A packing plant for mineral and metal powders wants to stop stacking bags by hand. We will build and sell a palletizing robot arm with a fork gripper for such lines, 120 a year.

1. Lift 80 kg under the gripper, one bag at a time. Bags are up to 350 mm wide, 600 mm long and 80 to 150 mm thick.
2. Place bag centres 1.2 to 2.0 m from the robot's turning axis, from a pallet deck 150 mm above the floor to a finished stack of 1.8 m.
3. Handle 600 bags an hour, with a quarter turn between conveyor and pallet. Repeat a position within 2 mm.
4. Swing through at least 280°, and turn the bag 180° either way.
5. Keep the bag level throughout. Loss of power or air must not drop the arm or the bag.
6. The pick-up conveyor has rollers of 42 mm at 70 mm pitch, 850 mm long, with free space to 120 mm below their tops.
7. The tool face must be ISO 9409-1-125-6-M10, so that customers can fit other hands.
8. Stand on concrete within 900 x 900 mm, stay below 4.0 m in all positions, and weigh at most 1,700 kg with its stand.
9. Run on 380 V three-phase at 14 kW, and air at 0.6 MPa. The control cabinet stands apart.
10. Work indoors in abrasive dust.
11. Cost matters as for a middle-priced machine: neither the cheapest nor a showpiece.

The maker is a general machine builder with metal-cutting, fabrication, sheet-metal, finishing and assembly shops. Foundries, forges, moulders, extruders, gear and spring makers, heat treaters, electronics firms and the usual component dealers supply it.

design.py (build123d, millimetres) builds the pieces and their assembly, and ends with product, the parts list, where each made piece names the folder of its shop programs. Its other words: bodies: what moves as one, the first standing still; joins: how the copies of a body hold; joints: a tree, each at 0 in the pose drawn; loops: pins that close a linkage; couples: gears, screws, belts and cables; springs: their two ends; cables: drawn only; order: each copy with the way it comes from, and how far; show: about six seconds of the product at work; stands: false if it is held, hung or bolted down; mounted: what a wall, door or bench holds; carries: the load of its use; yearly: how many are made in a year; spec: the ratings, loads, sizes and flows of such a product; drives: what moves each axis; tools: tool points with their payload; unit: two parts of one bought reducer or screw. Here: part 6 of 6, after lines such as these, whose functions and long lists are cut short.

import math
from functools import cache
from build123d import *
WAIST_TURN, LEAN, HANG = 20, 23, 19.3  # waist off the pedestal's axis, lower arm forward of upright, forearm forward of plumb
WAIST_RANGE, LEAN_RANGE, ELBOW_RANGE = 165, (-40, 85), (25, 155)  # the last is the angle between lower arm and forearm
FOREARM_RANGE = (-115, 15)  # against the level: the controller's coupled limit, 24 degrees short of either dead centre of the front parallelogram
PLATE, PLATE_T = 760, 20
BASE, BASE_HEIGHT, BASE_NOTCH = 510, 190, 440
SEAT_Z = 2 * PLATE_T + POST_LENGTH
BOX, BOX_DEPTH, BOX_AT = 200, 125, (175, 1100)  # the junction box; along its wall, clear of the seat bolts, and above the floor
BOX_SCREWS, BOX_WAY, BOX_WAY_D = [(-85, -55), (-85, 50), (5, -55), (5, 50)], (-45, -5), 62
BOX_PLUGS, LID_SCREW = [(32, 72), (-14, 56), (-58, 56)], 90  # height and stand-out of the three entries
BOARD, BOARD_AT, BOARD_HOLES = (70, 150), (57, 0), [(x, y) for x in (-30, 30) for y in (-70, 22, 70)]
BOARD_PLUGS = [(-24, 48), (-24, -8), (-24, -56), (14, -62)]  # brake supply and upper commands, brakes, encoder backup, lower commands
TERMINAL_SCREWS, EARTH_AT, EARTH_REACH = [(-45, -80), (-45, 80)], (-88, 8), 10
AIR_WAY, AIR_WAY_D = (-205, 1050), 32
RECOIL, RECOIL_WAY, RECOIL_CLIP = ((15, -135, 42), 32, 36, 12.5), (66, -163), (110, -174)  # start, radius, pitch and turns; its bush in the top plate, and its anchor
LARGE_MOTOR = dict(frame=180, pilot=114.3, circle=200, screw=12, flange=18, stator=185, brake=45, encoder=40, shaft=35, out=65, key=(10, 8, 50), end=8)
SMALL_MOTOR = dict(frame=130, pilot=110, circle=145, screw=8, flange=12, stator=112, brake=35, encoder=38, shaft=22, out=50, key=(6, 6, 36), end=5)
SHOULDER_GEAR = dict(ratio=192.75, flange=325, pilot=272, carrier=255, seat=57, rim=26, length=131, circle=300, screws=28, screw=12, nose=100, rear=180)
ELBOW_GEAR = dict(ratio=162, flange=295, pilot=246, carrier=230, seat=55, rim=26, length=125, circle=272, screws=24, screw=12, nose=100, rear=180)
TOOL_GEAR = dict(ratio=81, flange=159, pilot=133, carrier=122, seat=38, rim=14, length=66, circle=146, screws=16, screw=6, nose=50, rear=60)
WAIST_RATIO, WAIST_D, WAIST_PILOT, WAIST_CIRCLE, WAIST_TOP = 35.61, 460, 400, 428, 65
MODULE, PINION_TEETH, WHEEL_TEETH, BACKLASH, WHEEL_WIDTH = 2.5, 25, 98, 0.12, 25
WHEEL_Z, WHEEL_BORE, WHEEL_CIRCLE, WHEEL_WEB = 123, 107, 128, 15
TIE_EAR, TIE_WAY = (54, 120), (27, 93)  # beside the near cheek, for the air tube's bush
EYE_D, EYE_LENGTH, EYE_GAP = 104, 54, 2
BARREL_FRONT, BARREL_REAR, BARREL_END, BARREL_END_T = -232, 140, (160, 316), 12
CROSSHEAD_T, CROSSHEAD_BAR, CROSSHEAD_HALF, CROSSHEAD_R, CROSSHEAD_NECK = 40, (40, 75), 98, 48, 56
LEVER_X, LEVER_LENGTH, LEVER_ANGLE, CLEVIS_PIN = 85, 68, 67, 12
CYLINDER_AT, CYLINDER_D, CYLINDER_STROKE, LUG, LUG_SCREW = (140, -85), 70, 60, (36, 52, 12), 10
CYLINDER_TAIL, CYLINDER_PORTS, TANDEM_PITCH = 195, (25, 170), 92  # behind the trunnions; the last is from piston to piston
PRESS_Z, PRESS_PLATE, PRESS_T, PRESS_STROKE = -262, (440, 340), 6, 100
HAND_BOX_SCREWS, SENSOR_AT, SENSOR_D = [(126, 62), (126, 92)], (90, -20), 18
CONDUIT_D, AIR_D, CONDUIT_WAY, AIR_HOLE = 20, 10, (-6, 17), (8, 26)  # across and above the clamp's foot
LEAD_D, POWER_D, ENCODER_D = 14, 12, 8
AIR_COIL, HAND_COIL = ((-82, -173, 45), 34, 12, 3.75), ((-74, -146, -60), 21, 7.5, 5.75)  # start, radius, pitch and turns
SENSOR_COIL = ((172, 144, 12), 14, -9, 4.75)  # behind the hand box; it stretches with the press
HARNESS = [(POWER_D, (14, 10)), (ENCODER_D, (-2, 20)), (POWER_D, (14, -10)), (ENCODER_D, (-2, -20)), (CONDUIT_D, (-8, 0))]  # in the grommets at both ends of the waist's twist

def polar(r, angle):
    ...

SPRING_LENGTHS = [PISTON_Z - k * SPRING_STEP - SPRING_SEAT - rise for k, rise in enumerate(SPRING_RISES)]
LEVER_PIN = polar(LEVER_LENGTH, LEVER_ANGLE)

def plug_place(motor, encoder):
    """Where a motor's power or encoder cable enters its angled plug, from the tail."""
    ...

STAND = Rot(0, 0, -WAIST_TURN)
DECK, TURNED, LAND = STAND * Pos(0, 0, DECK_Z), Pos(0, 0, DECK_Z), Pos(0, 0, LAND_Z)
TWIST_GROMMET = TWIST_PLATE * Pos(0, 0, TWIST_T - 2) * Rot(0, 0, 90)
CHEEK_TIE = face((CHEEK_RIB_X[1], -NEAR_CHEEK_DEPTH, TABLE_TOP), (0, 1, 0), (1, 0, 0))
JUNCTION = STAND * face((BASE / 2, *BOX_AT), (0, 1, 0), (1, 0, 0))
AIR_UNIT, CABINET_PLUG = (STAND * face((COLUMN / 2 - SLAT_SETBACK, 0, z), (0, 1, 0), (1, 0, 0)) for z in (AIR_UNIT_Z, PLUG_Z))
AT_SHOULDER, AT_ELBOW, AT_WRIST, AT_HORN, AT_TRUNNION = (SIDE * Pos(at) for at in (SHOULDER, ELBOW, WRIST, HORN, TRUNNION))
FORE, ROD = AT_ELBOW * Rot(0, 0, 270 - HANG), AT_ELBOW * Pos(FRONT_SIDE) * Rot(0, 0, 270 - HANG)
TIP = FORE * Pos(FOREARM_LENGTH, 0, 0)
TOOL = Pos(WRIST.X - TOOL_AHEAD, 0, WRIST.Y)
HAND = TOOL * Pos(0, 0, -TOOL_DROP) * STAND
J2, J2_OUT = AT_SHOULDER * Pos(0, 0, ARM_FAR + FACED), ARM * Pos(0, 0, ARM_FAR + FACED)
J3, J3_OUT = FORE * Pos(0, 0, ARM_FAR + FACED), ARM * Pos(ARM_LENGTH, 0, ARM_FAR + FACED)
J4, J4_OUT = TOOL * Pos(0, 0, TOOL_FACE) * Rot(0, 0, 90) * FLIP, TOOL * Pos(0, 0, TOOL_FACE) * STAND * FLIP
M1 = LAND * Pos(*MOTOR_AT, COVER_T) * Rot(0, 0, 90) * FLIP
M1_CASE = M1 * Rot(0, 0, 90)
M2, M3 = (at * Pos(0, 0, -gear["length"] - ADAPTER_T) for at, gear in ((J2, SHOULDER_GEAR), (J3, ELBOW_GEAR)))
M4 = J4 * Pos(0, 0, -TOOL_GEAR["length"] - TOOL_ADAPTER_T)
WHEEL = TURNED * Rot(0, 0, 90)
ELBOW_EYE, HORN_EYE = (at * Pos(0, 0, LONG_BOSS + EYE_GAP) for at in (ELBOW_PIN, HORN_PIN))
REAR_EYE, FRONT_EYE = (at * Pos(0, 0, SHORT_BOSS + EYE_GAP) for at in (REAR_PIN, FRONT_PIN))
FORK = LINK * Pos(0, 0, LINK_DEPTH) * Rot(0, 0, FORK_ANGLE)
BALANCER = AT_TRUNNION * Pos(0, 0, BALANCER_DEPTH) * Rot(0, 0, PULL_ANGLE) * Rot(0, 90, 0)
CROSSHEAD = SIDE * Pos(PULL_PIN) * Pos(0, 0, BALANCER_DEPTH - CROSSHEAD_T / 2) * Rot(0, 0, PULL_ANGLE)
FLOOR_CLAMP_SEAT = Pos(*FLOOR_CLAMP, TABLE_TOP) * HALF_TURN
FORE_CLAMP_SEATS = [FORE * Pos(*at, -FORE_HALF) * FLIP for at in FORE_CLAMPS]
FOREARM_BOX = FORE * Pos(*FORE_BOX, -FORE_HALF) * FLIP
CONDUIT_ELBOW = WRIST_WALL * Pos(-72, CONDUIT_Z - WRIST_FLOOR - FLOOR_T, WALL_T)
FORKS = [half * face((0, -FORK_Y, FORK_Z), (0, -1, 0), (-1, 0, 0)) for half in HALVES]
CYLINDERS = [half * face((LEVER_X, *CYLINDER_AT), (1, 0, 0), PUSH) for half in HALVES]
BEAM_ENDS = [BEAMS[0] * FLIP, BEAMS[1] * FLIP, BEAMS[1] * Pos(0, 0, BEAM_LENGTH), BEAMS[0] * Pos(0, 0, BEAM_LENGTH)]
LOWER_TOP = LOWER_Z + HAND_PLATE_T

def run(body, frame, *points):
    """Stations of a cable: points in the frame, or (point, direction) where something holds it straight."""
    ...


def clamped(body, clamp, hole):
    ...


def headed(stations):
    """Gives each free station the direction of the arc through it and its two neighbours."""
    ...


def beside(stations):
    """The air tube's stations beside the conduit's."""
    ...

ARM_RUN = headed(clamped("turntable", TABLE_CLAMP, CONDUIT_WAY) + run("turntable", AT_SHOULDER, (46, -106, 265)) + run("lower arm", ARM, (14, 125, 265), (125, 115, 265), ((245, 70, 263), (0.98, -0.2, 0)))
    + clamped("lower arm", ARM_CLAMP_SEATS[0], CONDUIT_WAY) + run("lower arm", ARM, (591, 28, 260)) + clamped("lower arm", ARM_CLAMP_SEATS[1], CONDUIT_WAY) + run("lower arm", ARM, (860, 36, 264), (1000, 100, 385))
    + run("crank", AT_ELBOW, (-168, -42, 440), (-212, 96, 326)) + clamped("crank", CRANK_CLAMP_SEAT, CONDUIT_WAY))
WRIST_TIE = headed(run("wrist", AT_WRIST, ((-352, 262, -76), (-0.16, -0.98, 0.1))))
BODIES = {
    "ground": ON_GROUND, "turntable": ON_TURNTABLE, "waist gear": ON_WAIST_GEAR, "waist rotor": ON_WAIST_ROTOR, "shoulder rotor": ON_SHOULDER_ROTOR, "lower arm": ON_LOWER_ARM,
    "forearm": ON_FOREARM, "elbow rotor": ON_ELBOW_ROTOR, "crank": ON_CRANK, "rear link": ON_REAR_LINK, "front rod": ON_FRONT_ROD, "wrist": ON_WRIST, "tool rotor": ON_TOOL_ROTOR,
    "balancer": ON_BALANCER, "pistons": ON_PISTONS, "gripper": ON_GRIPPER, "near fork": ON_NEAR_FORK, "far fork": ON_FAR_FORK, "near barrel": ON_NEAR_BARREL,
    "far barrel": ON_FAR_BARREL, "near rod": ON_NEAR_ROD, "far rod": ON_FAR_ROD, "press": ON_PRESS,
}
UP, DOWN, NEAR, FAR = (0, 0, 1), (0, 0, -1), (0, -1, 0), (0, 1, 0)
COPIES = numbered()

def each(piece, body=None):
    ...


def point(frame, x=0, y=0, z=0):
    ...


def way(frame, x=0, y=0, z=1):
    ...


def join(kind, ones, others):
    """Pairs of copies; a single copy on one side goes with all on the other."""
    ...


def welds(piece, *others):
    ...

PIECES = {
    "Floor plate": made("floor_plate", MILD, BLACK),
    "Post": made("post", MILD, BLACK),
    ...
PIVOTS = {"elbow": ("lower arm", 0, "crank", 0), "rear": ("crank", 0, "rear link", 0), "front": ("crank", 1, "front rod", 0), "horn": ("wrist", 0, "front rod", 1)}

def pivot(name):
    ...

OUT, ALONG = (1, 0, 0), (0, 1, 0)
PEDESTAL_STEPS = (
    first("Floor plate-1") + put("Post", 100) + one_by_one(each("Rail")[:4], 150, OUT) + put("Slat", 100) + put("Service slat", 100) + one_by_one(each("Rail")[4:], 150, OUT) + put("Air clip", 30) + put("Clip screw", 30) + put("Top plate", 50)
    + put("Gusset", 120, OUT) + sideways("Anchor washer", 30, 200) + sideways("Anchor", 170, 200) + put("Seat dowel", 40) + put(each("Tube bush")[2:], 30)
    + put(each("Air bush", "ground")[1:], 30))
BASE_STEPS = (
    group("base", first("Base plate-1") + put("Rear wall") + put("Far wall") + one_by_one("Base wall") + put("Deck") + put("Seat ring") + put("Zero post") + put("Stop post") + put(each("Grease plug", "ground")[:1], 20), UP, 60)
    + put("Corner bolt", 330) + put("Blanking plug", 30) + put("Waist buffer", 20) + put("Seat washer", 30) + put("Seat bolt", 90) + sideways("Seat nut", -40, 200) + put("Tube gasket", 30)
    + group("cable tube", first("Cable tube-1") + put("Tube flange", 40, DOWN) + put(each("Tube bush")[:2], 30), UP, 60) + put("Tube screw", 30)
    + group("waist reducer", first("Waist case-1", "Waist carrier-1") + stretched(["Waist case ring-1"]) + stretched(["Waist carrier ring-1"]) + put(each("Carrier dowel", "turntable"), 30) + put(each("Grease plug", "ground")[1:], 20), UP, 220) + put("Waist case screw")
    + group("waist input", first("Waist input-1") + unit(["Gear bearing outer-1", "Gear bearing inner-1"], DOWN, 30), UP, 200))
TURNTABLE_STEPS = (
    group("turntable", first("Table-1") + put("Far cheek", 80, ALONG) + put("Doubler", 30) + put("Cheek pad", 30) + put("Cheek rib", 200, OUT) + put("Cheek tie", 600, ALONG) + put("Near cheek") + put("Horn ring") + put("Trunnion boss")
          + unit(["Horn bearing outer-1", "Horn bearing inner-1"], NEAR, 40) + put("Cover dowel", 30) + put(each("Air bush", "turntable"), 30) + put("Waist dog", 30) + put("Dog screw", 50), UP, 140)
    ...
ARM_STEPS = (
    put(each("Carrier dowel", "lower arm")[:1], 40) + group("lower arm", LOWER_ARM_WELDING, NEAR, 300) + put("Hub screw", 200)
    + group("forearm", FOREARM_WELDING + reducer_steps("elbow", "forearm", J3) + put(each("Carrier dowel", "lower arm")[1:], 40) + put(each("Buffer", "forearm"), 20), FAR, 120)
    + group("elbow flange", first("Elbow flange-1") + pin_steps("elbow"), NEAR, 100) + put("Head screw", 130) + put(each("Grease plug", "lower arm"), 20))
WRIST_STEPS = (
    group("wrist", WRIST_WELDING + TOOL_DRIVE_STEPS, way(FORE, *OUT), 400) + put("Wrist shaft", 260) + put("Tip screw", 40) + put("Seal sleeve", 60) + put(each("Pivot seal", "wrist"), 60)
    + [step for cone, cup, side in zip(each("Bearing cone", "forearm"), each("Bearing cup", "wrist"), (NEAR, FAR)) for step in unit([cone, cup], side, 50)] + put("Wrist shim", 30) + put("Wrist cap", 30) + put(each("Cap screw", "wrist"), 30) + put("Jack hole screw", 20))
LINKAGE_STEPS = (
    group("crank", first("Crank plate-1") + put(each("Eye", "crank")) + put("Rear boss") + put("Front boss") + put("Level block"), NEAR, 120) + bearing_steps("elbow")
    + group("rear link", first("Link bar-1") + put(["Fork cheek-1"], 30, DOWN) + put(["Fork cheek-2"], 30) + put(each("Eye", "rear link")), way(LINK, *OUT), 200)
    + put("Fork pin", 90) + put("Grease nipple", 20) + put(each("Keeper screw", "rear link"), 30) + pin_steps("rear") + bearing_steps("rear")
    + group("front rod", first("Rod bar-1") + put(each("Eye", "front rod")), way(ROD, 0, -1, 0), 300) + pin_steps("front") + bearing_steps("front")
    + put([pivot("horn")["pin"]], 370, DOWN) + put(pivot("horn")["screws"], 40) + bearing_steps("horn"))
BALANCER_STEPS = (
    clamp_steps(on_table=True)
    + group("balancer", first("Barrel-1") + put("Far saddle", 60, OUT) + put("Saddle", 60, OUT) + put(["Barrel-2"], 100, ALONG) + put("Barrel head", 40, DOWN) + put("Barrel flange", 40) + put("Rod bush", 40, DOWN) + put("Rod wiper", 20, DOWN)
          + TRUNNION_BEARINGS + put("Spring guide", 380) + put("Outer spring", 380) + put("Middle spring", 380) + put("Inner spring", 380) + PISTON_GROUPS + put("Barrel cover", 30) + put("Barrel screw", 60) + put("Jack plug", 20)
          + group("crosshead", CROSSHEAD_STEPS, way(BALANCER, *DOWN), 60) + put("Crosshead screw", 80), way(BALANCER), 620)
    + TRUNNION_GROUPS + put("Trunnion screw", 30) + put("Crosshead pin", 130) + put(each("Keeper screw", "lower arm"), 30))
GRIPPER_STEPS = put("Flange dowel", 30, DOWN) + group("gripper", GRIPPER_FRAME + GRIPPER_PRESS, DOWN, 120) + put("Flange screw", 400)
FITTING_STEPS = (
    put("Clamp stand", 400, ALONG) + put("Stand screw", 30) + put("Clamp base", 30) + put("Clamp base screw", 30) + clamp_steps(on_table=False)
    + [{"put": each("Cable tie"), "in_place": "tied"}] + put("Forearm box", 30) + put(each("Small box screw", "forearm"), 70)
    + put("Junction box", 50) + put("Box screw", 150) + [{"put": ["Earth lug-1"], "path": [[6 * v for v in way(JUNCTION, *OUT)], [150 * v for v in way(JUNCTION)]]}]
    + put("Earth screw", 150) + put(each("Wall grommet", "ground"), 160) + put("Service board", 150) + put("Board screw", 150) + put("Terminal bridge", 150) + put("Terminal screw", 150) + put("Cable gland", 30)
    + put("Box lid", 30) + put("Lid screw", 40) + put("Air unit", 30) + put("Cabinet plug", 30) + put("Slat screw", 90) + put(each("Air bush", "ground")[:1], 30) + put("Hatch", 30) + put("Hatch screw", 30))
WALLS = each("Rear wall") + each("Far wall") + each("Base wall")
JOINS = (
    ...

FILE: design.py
    welds("Post", "Floor plate", "Top plate") + [[f"Rail-{4 * level + k + 1}", f"Post-{(k - side) % 4 + 1}", "weld"] for level in (0, 1) for k in range(4) for side in (0, 1)]
    + [[slat, f"Rail-{4 * level + k + 1}", "weld"] for k, slat in enumerate(each("Service slat") + each("Slat")) for level in (0, 1)]
    + [[f"Gusset-{k + 1}", other, "weld"] for k in range(8) for other in (f"Post-{(1, 4, 3, 2)[k % 4]}", "Floor plate-1" if k < 4 else "Top plate-1")]
    + welds("Base plate", *WALLS) + welds("Deck", *WALLS, "Seat ring", "Zero post", "Stop post") + welds("Cable tube", "Tube flange")
    + join("weld", WALLS, WALLS[1:] + WALLS[:1])
    + welds("Table", "Far cheek", "Near cheek", "Cheek rib", "Cheek tie") + welds("Far cheek", "Cheek rib", "Cheek tie", "Doubler", "Cheek pad") + welds("Near cheek", "Cheek tie", "Horn ring", "Trunnion boss")
    + welds("Arm side", "Arm front web", "Arm rear web", "Arm foot wall", "Arm neck wall") + welds("Arm foot wall", "Hub", "Bridge", "Arm front web", "Arm rear web") + welds("Arm neck wall", "Head", "Arm front web", "Arm rear web") + welds("Head", "Head collar")
    + welds("Striker", "Arm foot wall", "Arm side-1") + join("weld", ["Arm side-1", "Forearm root-1"], each("Stop block")) + welds("Root rib", "Forearm root", "Forearm wall")
    + welds("Bridge", "Bridge rib") + welds("Level post", "Forearm root") + welds("Level block", "Crank plate")
    + welds("Forearm web", "Forearm side", "Forearm far side", "Forearm wall") + welds("Forearm wall", "Forearm side", "Forearm far side", "Forearm root") + welds("Tip tube", "Tip plug")
    + welds("Forearm side", "Tip plug-1", "Forearm pad") + welds("Forearm far side", "Tip plug-2") + welds("Cable peg", "Forearm web-1")
    + welds("Crank plate", "Rear boss", "Front boss", pivot("elbow")["eye"]) + welds("Link bar", "Fork cheek", pivot("rear")["eye"]) + welds("Rod bar", pivot("front")["eye"], pivot("horn")["eye"])
    + welds("Wrist side", "Wrist wall", "Horn tie", "Wrist boss-1", "Wrist ledge-2") + welds("Wrist far side", "Wrist wall", "Horn tie", "Wrist boss-2", "Wrist ledge-1")
    + welds("Wrist wall", "Wrist ledge") + welds("Wrist floor", "Wrist skirt") + welds("Horn boss", "Wrist side-1")
    + welds("Barrel", "Barrel head", "Barrel flange", "Saddle", "Far saddle")
    + [pair for name in PIVOTS for pair in join("press", [pivot(name)["pin"]], pivot(name)["cones"]) + join("press", [pivot(name)["eye"]], pivot(name)["seal"])]
    + join("press", each("Wrist boss"), each("Pivot seal", "wrist")) + join("press", "Motor adapter", "Input seal") + join("press", "Tool adapter", "Tool input seal") + join("press", "Gear cover", "Tube seal")
    + join("press", "Table", "Cover dowel") + join("press", "Wrist ledge", "Floor dowel") + join("press", "Deck", "Blanking plug") + join("press", "Waist input", "Gear bearing inner") + join("clamp", "Cable clamp", "Clamp insert")
    + join("press", ["Rear wall-1", "Twist plate-1"], each("Wall grommet")) + join("press", ["Cable tube-1", "Cable tube-1", "Top plate-1"], each("Tube bush")) + join("press", ["Rear wall-1", "Top plate-1", "Cheek tie-1"], each("Air bush"))
    + join("press", "Lever", "Lever bush") + join("press", "Cylinder lug", "Lug bush") + join("press", "Side plate", "Side plate standoff") + join("clamp", "Fork shaft", "Locking assembly")
    + join("clamp", [hub for body in ("near fork", "far fork") for hub in each("Lever", body) + each("Swing arm", body)], each("Locking assembly"))
    + join("press", "Fork pin", "Horn bearing inner") + join("press", "Fork pin", "Fork cheek-2") + join("press", "Horn ring", "Horn bearing outer") + join("press", "Barrel head", "Rod bush") + join("press", "Barrel head", "Rod wiper")
    + join("press", ["Saddle-1", "Far saddle-1"], each("Trunnion bearing outer")) + join("press", "Crosshead", "Crosshead bearing outer")
    + join("press", "Lower plate", "Guide bush") + join("press", "Guide bush", "Guide wiper") + join("press", "Hand plate", "Centring ring") + join("press", "Top plate", "Seat dowel") + join("press", "Tool flange", "Flange dowel") + join("press", "Tool carrier", "Spindle dowel")
    + join("press", ["Waist carrier-1", "Shoulder carrier-1", "Elbow carrier-1"], each("Carrier dowel")))


def hinge(name, on, moves, frame, axis=None, **more):
    return {"name": name, "type": "hinge", "on": on, "moves": moves, "at": point(frame), "axis": list(axis or way(frame)), **more}


def slide(name, on, moves, frame, axis, **more):
    return {"name": name, "type": "slide", "on": on, "moves": moves, "at": point(frame), "axis": list(axis), **more}


def loop(one, other, frame):
    return {"between": [one, other], "at": point(frame), "axis": way(frame)}


def motor_drive(joint, size, body, k, rated, peak, speed):
    return {"joint": joint, "by": [each(f"{size} stator", body)[k], each(f"{size} rotor", f"{joint} rotor")[0]], "rated": rated, "peak": peak, "speed": speed, "brake": True}


MIDDLE = Pos(0, 0, EYE_LENGTH / 2)
JOINTS = [
    hinge("waist", "ground", "turntable", TURNED * Pos(0, 0, 40), range=[-WAIST_RANGE - WAIST_TURN, WAIST_RANGE - WAIST_TURN]),
    hinge("shoulder", "turntable", "lower arm", J2, range=[lean - LEAN for lean in LEAN_RANGE], after={"elbow": 20}),
    # The controller also keeps the forearm within FOREARM_RANGE, so the elbow has all of its own range at one lean only, 50 degrees.
    hinge("elbow", "lower arm", "forearm", J3, FAR, range=[round(angle - LEAN - HANG, 1) for angle in ELBOW_RANGE], after={"shoulder": ELBOW_RANGE[1] - 90 - FOREARM_RANGE[1] - LEAN}),
    hinge("wrist pivot", "forearm", "wrist", TIP),
    hinge("tool", "wrist", "gripper", J4_OUT, UP, range=[-360, 360]),
    # The passive joints have no range of their own: the loops tie them to the shoulder and the elbow.
    hinge("crank", "lower arm", "crank", ELBOW_EYE * MIDDLE),
    hinge("rear link", "turntable", "rear link", FORK),  # a spherical bearing, which the eye at the link's other end keeps in plane
    hinge("front rod", "crank", "front rod", FRONT_EYE * MIDDLE),
    hinge("waist gear", "turntable", "waist gear", WHEEL * Pos(0, 0, WHEEL_Z)),
    hinge("waist rotor", "turntable", "waist rotor", M1, UP),
    hinge("shoulder rotor", "turntable", "shoulder rotor", M2),
    hinge("elbow rotor", "forearm", "elbow rotor", M3, FAR),
    hinge("tool rotor", "wrist", "tool rotor", M4, UP),
    hinge("balancer", "turntable", "balancer", BALANCER, NEAR),
    slide("pistons", "balancer", "pistons", BALANCER * Pos(0, 0, BARREL_FRONT), way(BALANCER, *DOWN)),
    slide("press", "gripper", "press", HAND * Pos(0, 0, LOWER_TOP), DOWN, range=[0, PRESS_STROKE]),
    *[joint for side, fork, cylinder in zip(("near", "far"), FORKS, CYLINDERS) for joint in (
        hinge(f"{side} fork", "gripper", f"{side} fork", fork),
        hinge(f"{side} barrel", "gripper", f"{side} barrel", cylinder, way(cylinder, *OUT)),
        slide(f"{side} cylinder", f"{side} barrel", f"{side} rod", cylinder, way(cylinder, *DOWN), range=[0, CYLINDER_STROKE]))],
]

WORLD, AHEAD, BACK = Pos(), (1, 0, 0), (-1, 0, 0)
BLACK_SHEATH, GREEN_SHEATH, BLACK_TUBE, BLUE_TUBE = "black rubber", "#2f6b3a plastic", "black plastic", "#1f5fd0 plastic"


def from_terminals(k):
    """From the terminals out through a gland."""
    return run("ground", JUNCTION, *[((x, *BOX_PLUGS[k]), BACK) for x in (TERMINAL_SCREWS[0][0] - 26, -BOX / 2 - 30)])


def from_box(k):
    """From under the terminals through the base's wall."""
    return run("ground", JUNCTION * Pos(*BOX_WAY), *[((*HARNESS[k][1], z), DOWN) for z in (46, -PLATE_T - 5)])


def to_board(x, y):
    return run("ground", JUNCTION * Pos(*BOARD_AT), ((-76, y, 70), AHEAD), ((x - 22, y, 70), AHEAD), ((x, y, 48), DOWN), ((x, y, 13.6), DOWN))


def up_the_tube(k):
    """From under the cable tube, where it hangs free, through its hole in the twist plate's grommet."""
    hole = HARNESS[k][1]
    return run("ground", TURNED * Rot(0, 0, 90), ((*hole, -13), UP)) + run("turntable", TWIST_GROMMET, *[((*hole, z), UP) for z in (-PLATE_T - 4, 5)])


def forearm_run(hole):
    return [station for at in FORE_CLAMP_SEATS for station in clamped("forearm", at, hole)]


def to_motor(body, frame, motor, to_encoder):
    return run(body, frame, (plug_place(motor, to_encoder), UP))


def from_valve(y, z):
    return run("gripper", BEAM_ENDS[3], ((8, y, z), AHEAD))


def coil(body, frame, start, r, pitch, turns, first=0):
    """A spiral about the frame's z, from the angle `first`."""
    return run(body, frame * Pos(*start) * Rot(0, 0, first), *[((*polar(r, -a), pitch * a / 360), (*polar(1, -a - 90), pitch / (2 * math.pi * r))) for a in range(0, round(360 * turns) + 1, 45)])


def to_earth():
    x, y = EARTH_AT[0], EARTH_AT[1] + EARTH_REACH
    return run("ground", JUNCTION, ((TERMINAL_SCREWS[0][0] - 26, y, 52), BACK), ((x, y, 35), DOWN), ((x, y, 16), DOWN))


def to_cylinder(k, shut):
    return run(("near barrel", "far barrel")[k], CYLINDERS[k], ((0, 50, 8 - CYLINDER_PORTS[shut]), DOWN))


def cable(d, finish, *runs):
    return {"d": d, "finish": finish, "through": [[body, [round(v, 2) for v in at], [round(v, 4) for v in heading]] for body, at, heading in headed(sum(runs, []))]}


# Supply rails, all from the cabinet through the plug on the pedestal:
#   380 V three-phase, 14 kW, feeds four servo drives there, each behind its breaker. The controller caps their joint draw at 14 kW, losses included. The stop buttons and the fence's gate switches give a stop of category 1:
#     the drives halt the arm and shut the brakes, and a timed safety relay then drops their contactors and the brake rail.
#   Motor outputs: waist, shoulder and elbow 16.5 A rated and 41 A peak on 2.5 mm2, tool 5.4 A and 17 A on 1.5 mm2; each of the two motor leads serves two motors.
#   Earth: a core to each motor's frame, and a wire from the terminals to a screw of its own in the base.
#   Brake rail 24 V 10 A, fused at 5 A on the service board, which switches both ends of each brake (1 A, the tool's 0.5 A) by two cores of that motor's power cable.
#     The upper switch has its command from the drive, in the signal lead; the lower one has its own from the safety controller, in that motor's lead.
#     A 47 V clamp ends the coil's current at once. One shorted switch, core or button opens no brake, and a sense line shows it to the controller.
#     A key switch in the cabinet feeds this rail alone for the board's release buttons, two to a brake, which lie under the box's lid so that nobody drops the arm by chance.
#   Encoder rail 5 V 0.2 A from each drive, in the signal lead and that motor's encoder cable, with 3.6 V backup from the board's cell.
#   Input and output rail 24 V 1 A: the hand lead reaches the hand box, and from there two valves, the bag sensor and the cylinders' reed switches.
#   Air 0.6 MPa from the unit on the pedestal, 0.25 MPa on the press; the valves stay put without power, and the cylinders' check valves and end locks keep the forks shut if the air fails.
#     A recoil coil, clipped to the pedestal's floor, pays out 0.7 m through bell-mouthed bushes as the waist turns, and draws it back.
#     Behind the spindle, tube and hand lead are coiled for a full turn of the tool each way.
# The conduit is one hybrid cable with the cores for the elbow, the tool axis and the hand; they are spliced in the forearm's box.
CABLES = [
    cable(LEAD_D, BLACK_SHEATH, from_terminals(0), run("ground", STAND, (337, -26, 1082), (337, -26, 949), (300, 30, 760), (298, 122, 450)),
          run("ground", CABINET_PLUG, ((29, -32, 22), BACK))),  # first motor lead
    cable(LEAD_D, BLACK_SHEATH, from_terminals(1), run("ground", STAND, (313, -19, 1044), (314, -20, 949), (298, 6, 760), (303, 105, 463)),
          run("ground", CABINET_PLUG, ((29, 0, 22), BACK))),  # second motor lead
    cable(LEAD_D, BLACK_SHEATH, from_terminals(2), run("ground", STAND, (318, 6, 1029), (330, 4, 906), (304, 62, 760), (300, 92, 504)),
          run("ground", CABINET_PLUG, ((29, 32, 22), BACK))),  # signal lead
    cable(POWER_D, BLACK_SHEATH, from_box(0), run("ground", STAND, (99, 90, 1084)), up_the_tube(2), run("turntable", WORLD, (22, 44, 1540), (84, 94, 1630)),
          to_motor("turntable", M1_CASE, LARGE_MOTOR, False)),  # waist power
    cable(ENCODER_D, GREEN_SHEATH, from_box(1), run("ground", STAND, (95, 82, 1109)), up_the_tube(3), run("turntable", WORLD, (24, 8, 1478), (34, 20, 1560), (36, 44, 1650), (45, 95, 1717)),
          to_motor("turntable", M1_CASE, LARGE_MOTOR, True)),  # waist encoder
    cable(POWER_D, BLACK_SHEATH, from_box(2), run("ground", STAND, (80, 98, 1065)), up_the_tube(0), run("turntable", WORLD, (-58, 36, 1492), (-112, 137, 1500), (-131, 316, 1564)),
          to_motor("turntable", M2, LARGE_MOTOR, False)),  # shoulder power
    cable(ENCODER_D, GREEN_SHEATH, from_box(3), run("ground", STAND, (85, 76, 1070)), up_the_tube(1),
          run("turntable", WORLD, (-48, 14, 1520), (-109, 111, 1581), (-102, 261, 1605), (-145, 387, 1637)), to_motor("turntable", M2, LARGE_MOTOR, True)),  # shoulder encoder
    cable(CONDUIT_D, BLACK_SHEATH, from_box(4), run("ground", STAND, (77, 40, 1066)), up_the_tube(4),
          run("turntable", WORLD, ((58, -36, 1490), (0.9, -0.44, 0)), ((118, -88, 1440), (0.35, -0.6, -0.72)), ((127, -170, 1378), (-0.1, -0.93, -0.35))),
          clamped("turntable", FLOOR_CLAMP_SEAT, CONDUIT_WAY), run("turntable", WORLD, (-62, -257, 1366)), ARM_RUN,
          run("crank", AT_ELBOW, (-77, 256, 243), (-69, 248, 93)), run("forearm", FORE, (-145, -170, -67), (15, -149, -126), (188, -46, -115)),
          run("forearm", FOREARM_BOX, ((-58, 0, 30), AHEAD))),  # base conduit
    cable(POWER_D, BLACK_SHEATH, run("forearm", FOREARM_BOX, ((-30, 18, 60), UP)), run("forearm", FORE, (252, -15, -272), (159, -5, -304)), to_motor("forearm", M3, LARGE_MOTOR, False)),  # elbow power
    cable(ENCODER_D, GREEN_SHEATH, run("forearm", FOREARM_BOX, ((-30, -18, 60), UP)), run("forearm", FORE, (241, 8, -310), (120, 3, -384)),
          to_motor("forearm", M3, LARGE_MOTOR, True)),  # elbow encoder
    cable(CONDUIT_D, BLACK_SHEATH, run("forearm", FOREARM_BOX, ((58, 0, 24), AHEAD)), forearm_run(CONDUIT_WAY), run("forearm", FORE, (1233, 5, -124)),
          run("wrist", AT_WRIST, (-40, 95, -139), (-128, 164, -141), (-191, 302, -124), (-285, 338, -98)), WRIST_TIE, run("wrist", AT_WRIST, (-348, 118, -71)),
          run("wrist", CONDUIT_ELBOW, ((0, 36, 15), NEAR))),  # forearm conduit
    cable(8, BLACK_SHEATH, run("wrist", CONDUIT_ELBOW, ((0, 3.8, 5), DOWN), ((0, 3.8, -11), DOWN)), run("wrist", TOOL, (-75, 62, 3), (-75, 30, 65), (-67, 42, 159)),
          to_motor("wrist", M4, SMALL_MOTOR, False)),  # tool power
    cable(6, GREEN_SHEATH, run("wrist", CONDUIT_ELBOW, ((3.3, -3.2, 5), DOWN), ((3.3, -3.2, -11), DOWN)), run("wrist", TOOL, (-90, 63, -17), (-82, 30, 42), (-70, 18, 140), (-38, 34, 196)),
          to_motor("wrist", M4, SMALL_MOTOR, True)),  # tool encoder

    cable(6, BLACK_SHEATH, run("wrist", CONDUIT_ELBOW, ((-3.3, -3.2, 5), DOWN), ((-3.3, -3.2, -11), DOWN)), run("wrist", TOOL, (-58, 88, -16), (60, 88, -12), (132, 69, -56)), coil("wrist", AT_WRIST, *HAND_COIL),
          run("gripper", HAND, (159, 74, 92), ((181, 82, 40), DOWN))),  # hand lead
    cable(AIR_D, BLUE_TUBE, run("ground", AIR_UNIT, ((0, 70, 28), ALONG), ((0, 90, 28), ALONG)),
          run("ground", STAND, (298, -59, 728), (238, -121, 716), (187, -106, 557), (124, -91, 426), (49, -66, 472), (119, -49, 548), (172, -34, 490), (164, -56, 330), (156, -124, 90)),
          run("ground", STAND * Pos(*RECOIL_CLIP, PLATE_T), *[((x, 14, AIR_D / 2 + 2), BACK) for x in (8, -8)]), coil("ground", STAND, *RECOIL, first=-90),
          run("ground", STAND, (56, -116, 530), ((*RECOIL_WAY, SEAT_Z - PLATE_T / 2), UP), (120, -180, 1034), ((BASE / 2 - PLATE_T / 2, *AIR_WAY), AHEAD)),
          run("ground", WORLD, (221, -295, 1108)), run("turntable", WORLD, (273, -278, 1345)), run("turntable", CHEEK_TIE, ((*TIE_WAY, PLATE_T / 2), DOWN)),
          clamped("turntable", FLOOR_CLAMP_SEAT, AIR_HOLE), run("turntable", WORLD, (-76, -278, 1368)), beside(ARM_RUN),
          run("crank", AT_ELBOW, (-103, 268, 246), (-96, 254, 100)), run("forearm", FORE, (-159, -173, -95), (13, -143, -150), (290, -48, -152), (440, -42, -145)), forearm_run(AIR_HOLE),
          run("forearm", FORE, (1218, -17, -142)),
          run("wrist", AT_WRIST, (-41, 91, -155), (-125, 153, -156), (-200, 280, -131), (-283, 318, -92)), beside(WRIST_TIE),
          run("wrist", AT_WRIST, (-340, 200, -40), (-308, 172, 10), (-286, 125, 58), (-262, 55, 83), (-135, -8, 82), (-66, -66, 60)), coil("wrist", AT_WRIST, *AIR_COIL),
          run("gripper", HAND, (192, -55, 81), (211, -96, 35), ((205, -106, -19), DOWN))),  # air line
    cable(8, BLACK_TUBE, from_valve(12, 82), run("gripper", HAND, (241, 20, -69), (224, 150, -60), (124, 234, -38)), to_cylinder(0, shut=True)),  # near shut
    cable(8, BLACK_TUBE, from_valve(12, 58), run("gripper", HAND, (198, -2, -40), (116, 52, -31)), to_cylinder(0, shut=False)),  # near open
    cable(8, BLACK_TUBE, from_valve(-12, 30), run("gripper", HAND, (150, -34, -62), (59, -40, -55), (-45, -65, -45), (-65, -200, -35)), to_cylinder(1, shut=True)),  # far shut
    cable(8, BLACK_TUBE, from_valve(12, 30), run("gripper", HAND, (151, -36, -41), (60, -39, -36), (-54, -61, -30)), to_cylinder(1, shut=False)),  # far open
    cable(8, BLACK_TUBE, from_valve(-12, 58), run("gripper", HAND, (185, -10, -55), (110, -14, -58)), run("gripper", HAND, ((48, -14, -58), BACK))),  # press down
    cable(8, BLACK_TUBE, from_valve(-12, 82), run("gripper", HAND, (214, -6, -80), (129, 13, -109)), run("gripper", HAND, ((48, 14, -112), BACK))),  # press up
    cable(6, BLACK_SHEATH, run("gripper", HAND, ((200, 42, 12), NEAR), (221, -49, 20), ((232, -106, -19), DOWN))),  # valve lead
    cable(4, BLACK_SHEATH, run("gripper", HAND, ((158, 122, 14), ALONG)), coil("gripper", HAND, *SENSOR_COIL, first=180), run("gripper", HAND, (146, 131, -58)),
          run("press", HAND, (146, 108, -142), (104, 6, -180), ((*SENSOR_AT, PRESS_Z + 42), DOWN))),  # sensor lead
    cable(4, BLACK_SHEATH, run("gripper", HAND, ((180, 122, -55), ALONG), (164, 185, -74)), run("near barrel", CYLINDERS[0], ((CYLINDER_D / 2, 0, -60), BACK))),  # near switch lead
    cable(4, BLACK_SHEATH, run("gripper", HAND, ((165, 42, -25), NEAR), (112, 11, -41), (50, 42, -46), (-110, 38, -45), (-165, -60, -70), (-159, -186, -82)),
          run("far barrel", CYLINDERS[1], ((CYLINDER_D / 2, 0, -60), BACK))),  # far switch lead
    cable(4, BLACK_SHEATH, run("gripper", HAND, ((180, 42, -45), NEAR), (129, 14, -60), ((48, 14, -62), BACK))),  # press switch lead
    cable(4.2, "#8fb52a plastic", to_earth()),  # earth wire
    *[cable(d, BLACK_SHEATH, to_board(*at)) for d, at in zip((7, 7, 4, 5), BOARD_PLUGS)],
]

product = {
    "name": "Four-axis bag palletizing robot with fork gripper",
    "yearly": 120,
    "pieces": PIECES,
    "bodies": {body: [copy for copy, (_, on, _) in COPIES.items() if on == body] for body in BODIES},
    "joins": JOINS,
    "joints": JOINTS,
    "loops": [loop("rear link", "crank", REAR_EYE * MIDDLE), loop("front rod", "wrist", HORN_EYE * MIDDLE), loop("pistons", "lower arm", CROSSHEAD * Pos(0, 0, CROSSHEAD_T / 2)),
              *[loop(f"{side} rod", f"{side} fork", fork * Pos(*LEVER_PIN, -LEVER_X)) for side, fork in zip(("near", "far"), FORKS)]],
    "couples": [
        {"follows": "waist gear", "drive": "waist", "ratio": -WAIST_RATIO, "between": ["Waist input-1", "Waist carrier-1"], "unit": True},
        {"follows": "waist rotor", "drive": "waist gear", "ratio": -WHEEL_TEETH / PINION_TEETH, "between": ["Pinion-1", "Centre gear-1"]},
        *[{"follows": f"{name} rotor", "drive": name, "ratio": gear["ratio"], "between": [f"{name.title()} input-1", f"{name.title()} carrier-1"], "unit": True}
          for name, gear in (("shoulder", SHOULDER_GEAR), ("elbow", ELBOW_GEAR), ("tool", TOOL_GEAR))]],
    # Motor torque x ratio x 0.8 to 0.85, or the reducer's rating where that is less; the cylinders pull and push at 0.6 MPa.
    # With the load and the forearm level, the shoulder carries 6840 N m at 40 degrees of lean, 7560 at 50 and 8730 at 85, of which the balancer takes 2210, 3000 and 5340.
    # The drive's share is greatest at the first, 4630, within its own rating and the reducer's; the brake holds 43 x 192.75 = 8290.
    # The shoulder's main bearing is rated for 11 kN m of tilt, and 22 in an emergency stop. Balancer and weight put 5.2 to 10.5 on it, and the waist's torque adds to that;
    # so the controller ramps the waist within 4800 N m up to 40 degrees of lean, 3400 at 58, 2300 at 70 and 600 at 85. A stop at the waist's peak comes to 16.7.
    # A shut fork holds 231 N m on its air alone and 220 on its cylinder's end lock alone, against 209 from the rated bag's weight, the press and a swing of 1 g.
    "drives": [
        motor_drive("waist", "Main", "turntable", 0, 3100, 7800, 85), motor_drive("shoulder", "Main", "turntable", 1, 4650, 11600, 93),
        motor_drive("elbow", "Main", "forearm", 0, 3700, 9300, 110), motor_drive("tool", "Tool", "wrist", 0, 400, 1000, 220),
        {"joint": "press", "by": ["Press cylinder-1", "Press slide-1"], "rated": 630, "peak": 750, "speed": 300},
        *[{"joint": f"{side} cylinder", "by": [f"Cylinder barrel-{k}", f"Cylinder rod-{k}"], "rated": 3300, "peak": 3620, "speed": 120} for k, side in ((1, "near"), (2, "far"))]],
    "tools": [{"on": "Lower plate-1", "at": point(HAND, z=-370), "payload_kg": 80}],  # with the gripper, 120 kg at the flange
    "carries": [{"on": each("Finger"), "newtons": 800}],
    "springs": [{"copy": copy, "from": ["balancer", point(COPIES[copy][2])], "to": ["pistons", point(COPIES[copy][2], z=length)]}
                for piece, length in zip(("Outer spring", "Middle spring", "Inner spring"), SPRING_LENGTHS) for copy in each(piece)],
    "cables": CABLES,
    "order": PEDESTAL_STEPS + BASE_STEPS + TURNTABLE_STEPS + ARM_STEPS + WRIST_STEPS + LINKAGE_STEPS + BALANCER_STEPS + GRIPPER_STEPS + FITTING_STEPS,
    "show": [
        {"move": {"shoulder": 22, "elbow": 18, "near cylinder": CYLINDER_STROKE, "far cylinder": CYLINDER_STROKE}, "seconds": 1},
        {"move": {"near cylinder": 0, "far cylinder": 0, "press": PRESS_STROKE}, "seconds": 0.6},
        {"move": {"shoulder": -8, "elbow": 35}, "seconds": 0.8},
        {"move": {"waist": 90, "shoulder": 10, "elbow": 55, "tool": 90}, "seconds": 1.2},
        {"move": {"shoulder": 35, "elbow": 50}, "seconds": 0.6},
        {"move": {"near cylinder": CYLINDER_STROKE, "far cylinder": CYLINDER_STROKE, "press": 0}, "seconds": 0.5},
        {"move": {"waist": 0, "shoulder": 0, "elbow": 0, "tool": 0, "near cylinder": 0, "far cylinder": 0}, "seconds": 1.3}],
    "stands": False,
    "mounted": ["Floor plate-1", *each("Anchor")],
    "spec": {"grams": 1525000, "volts": 380, "watts": 14000, "mates": [["Tool flange-1", "PCD 125"]]},
}
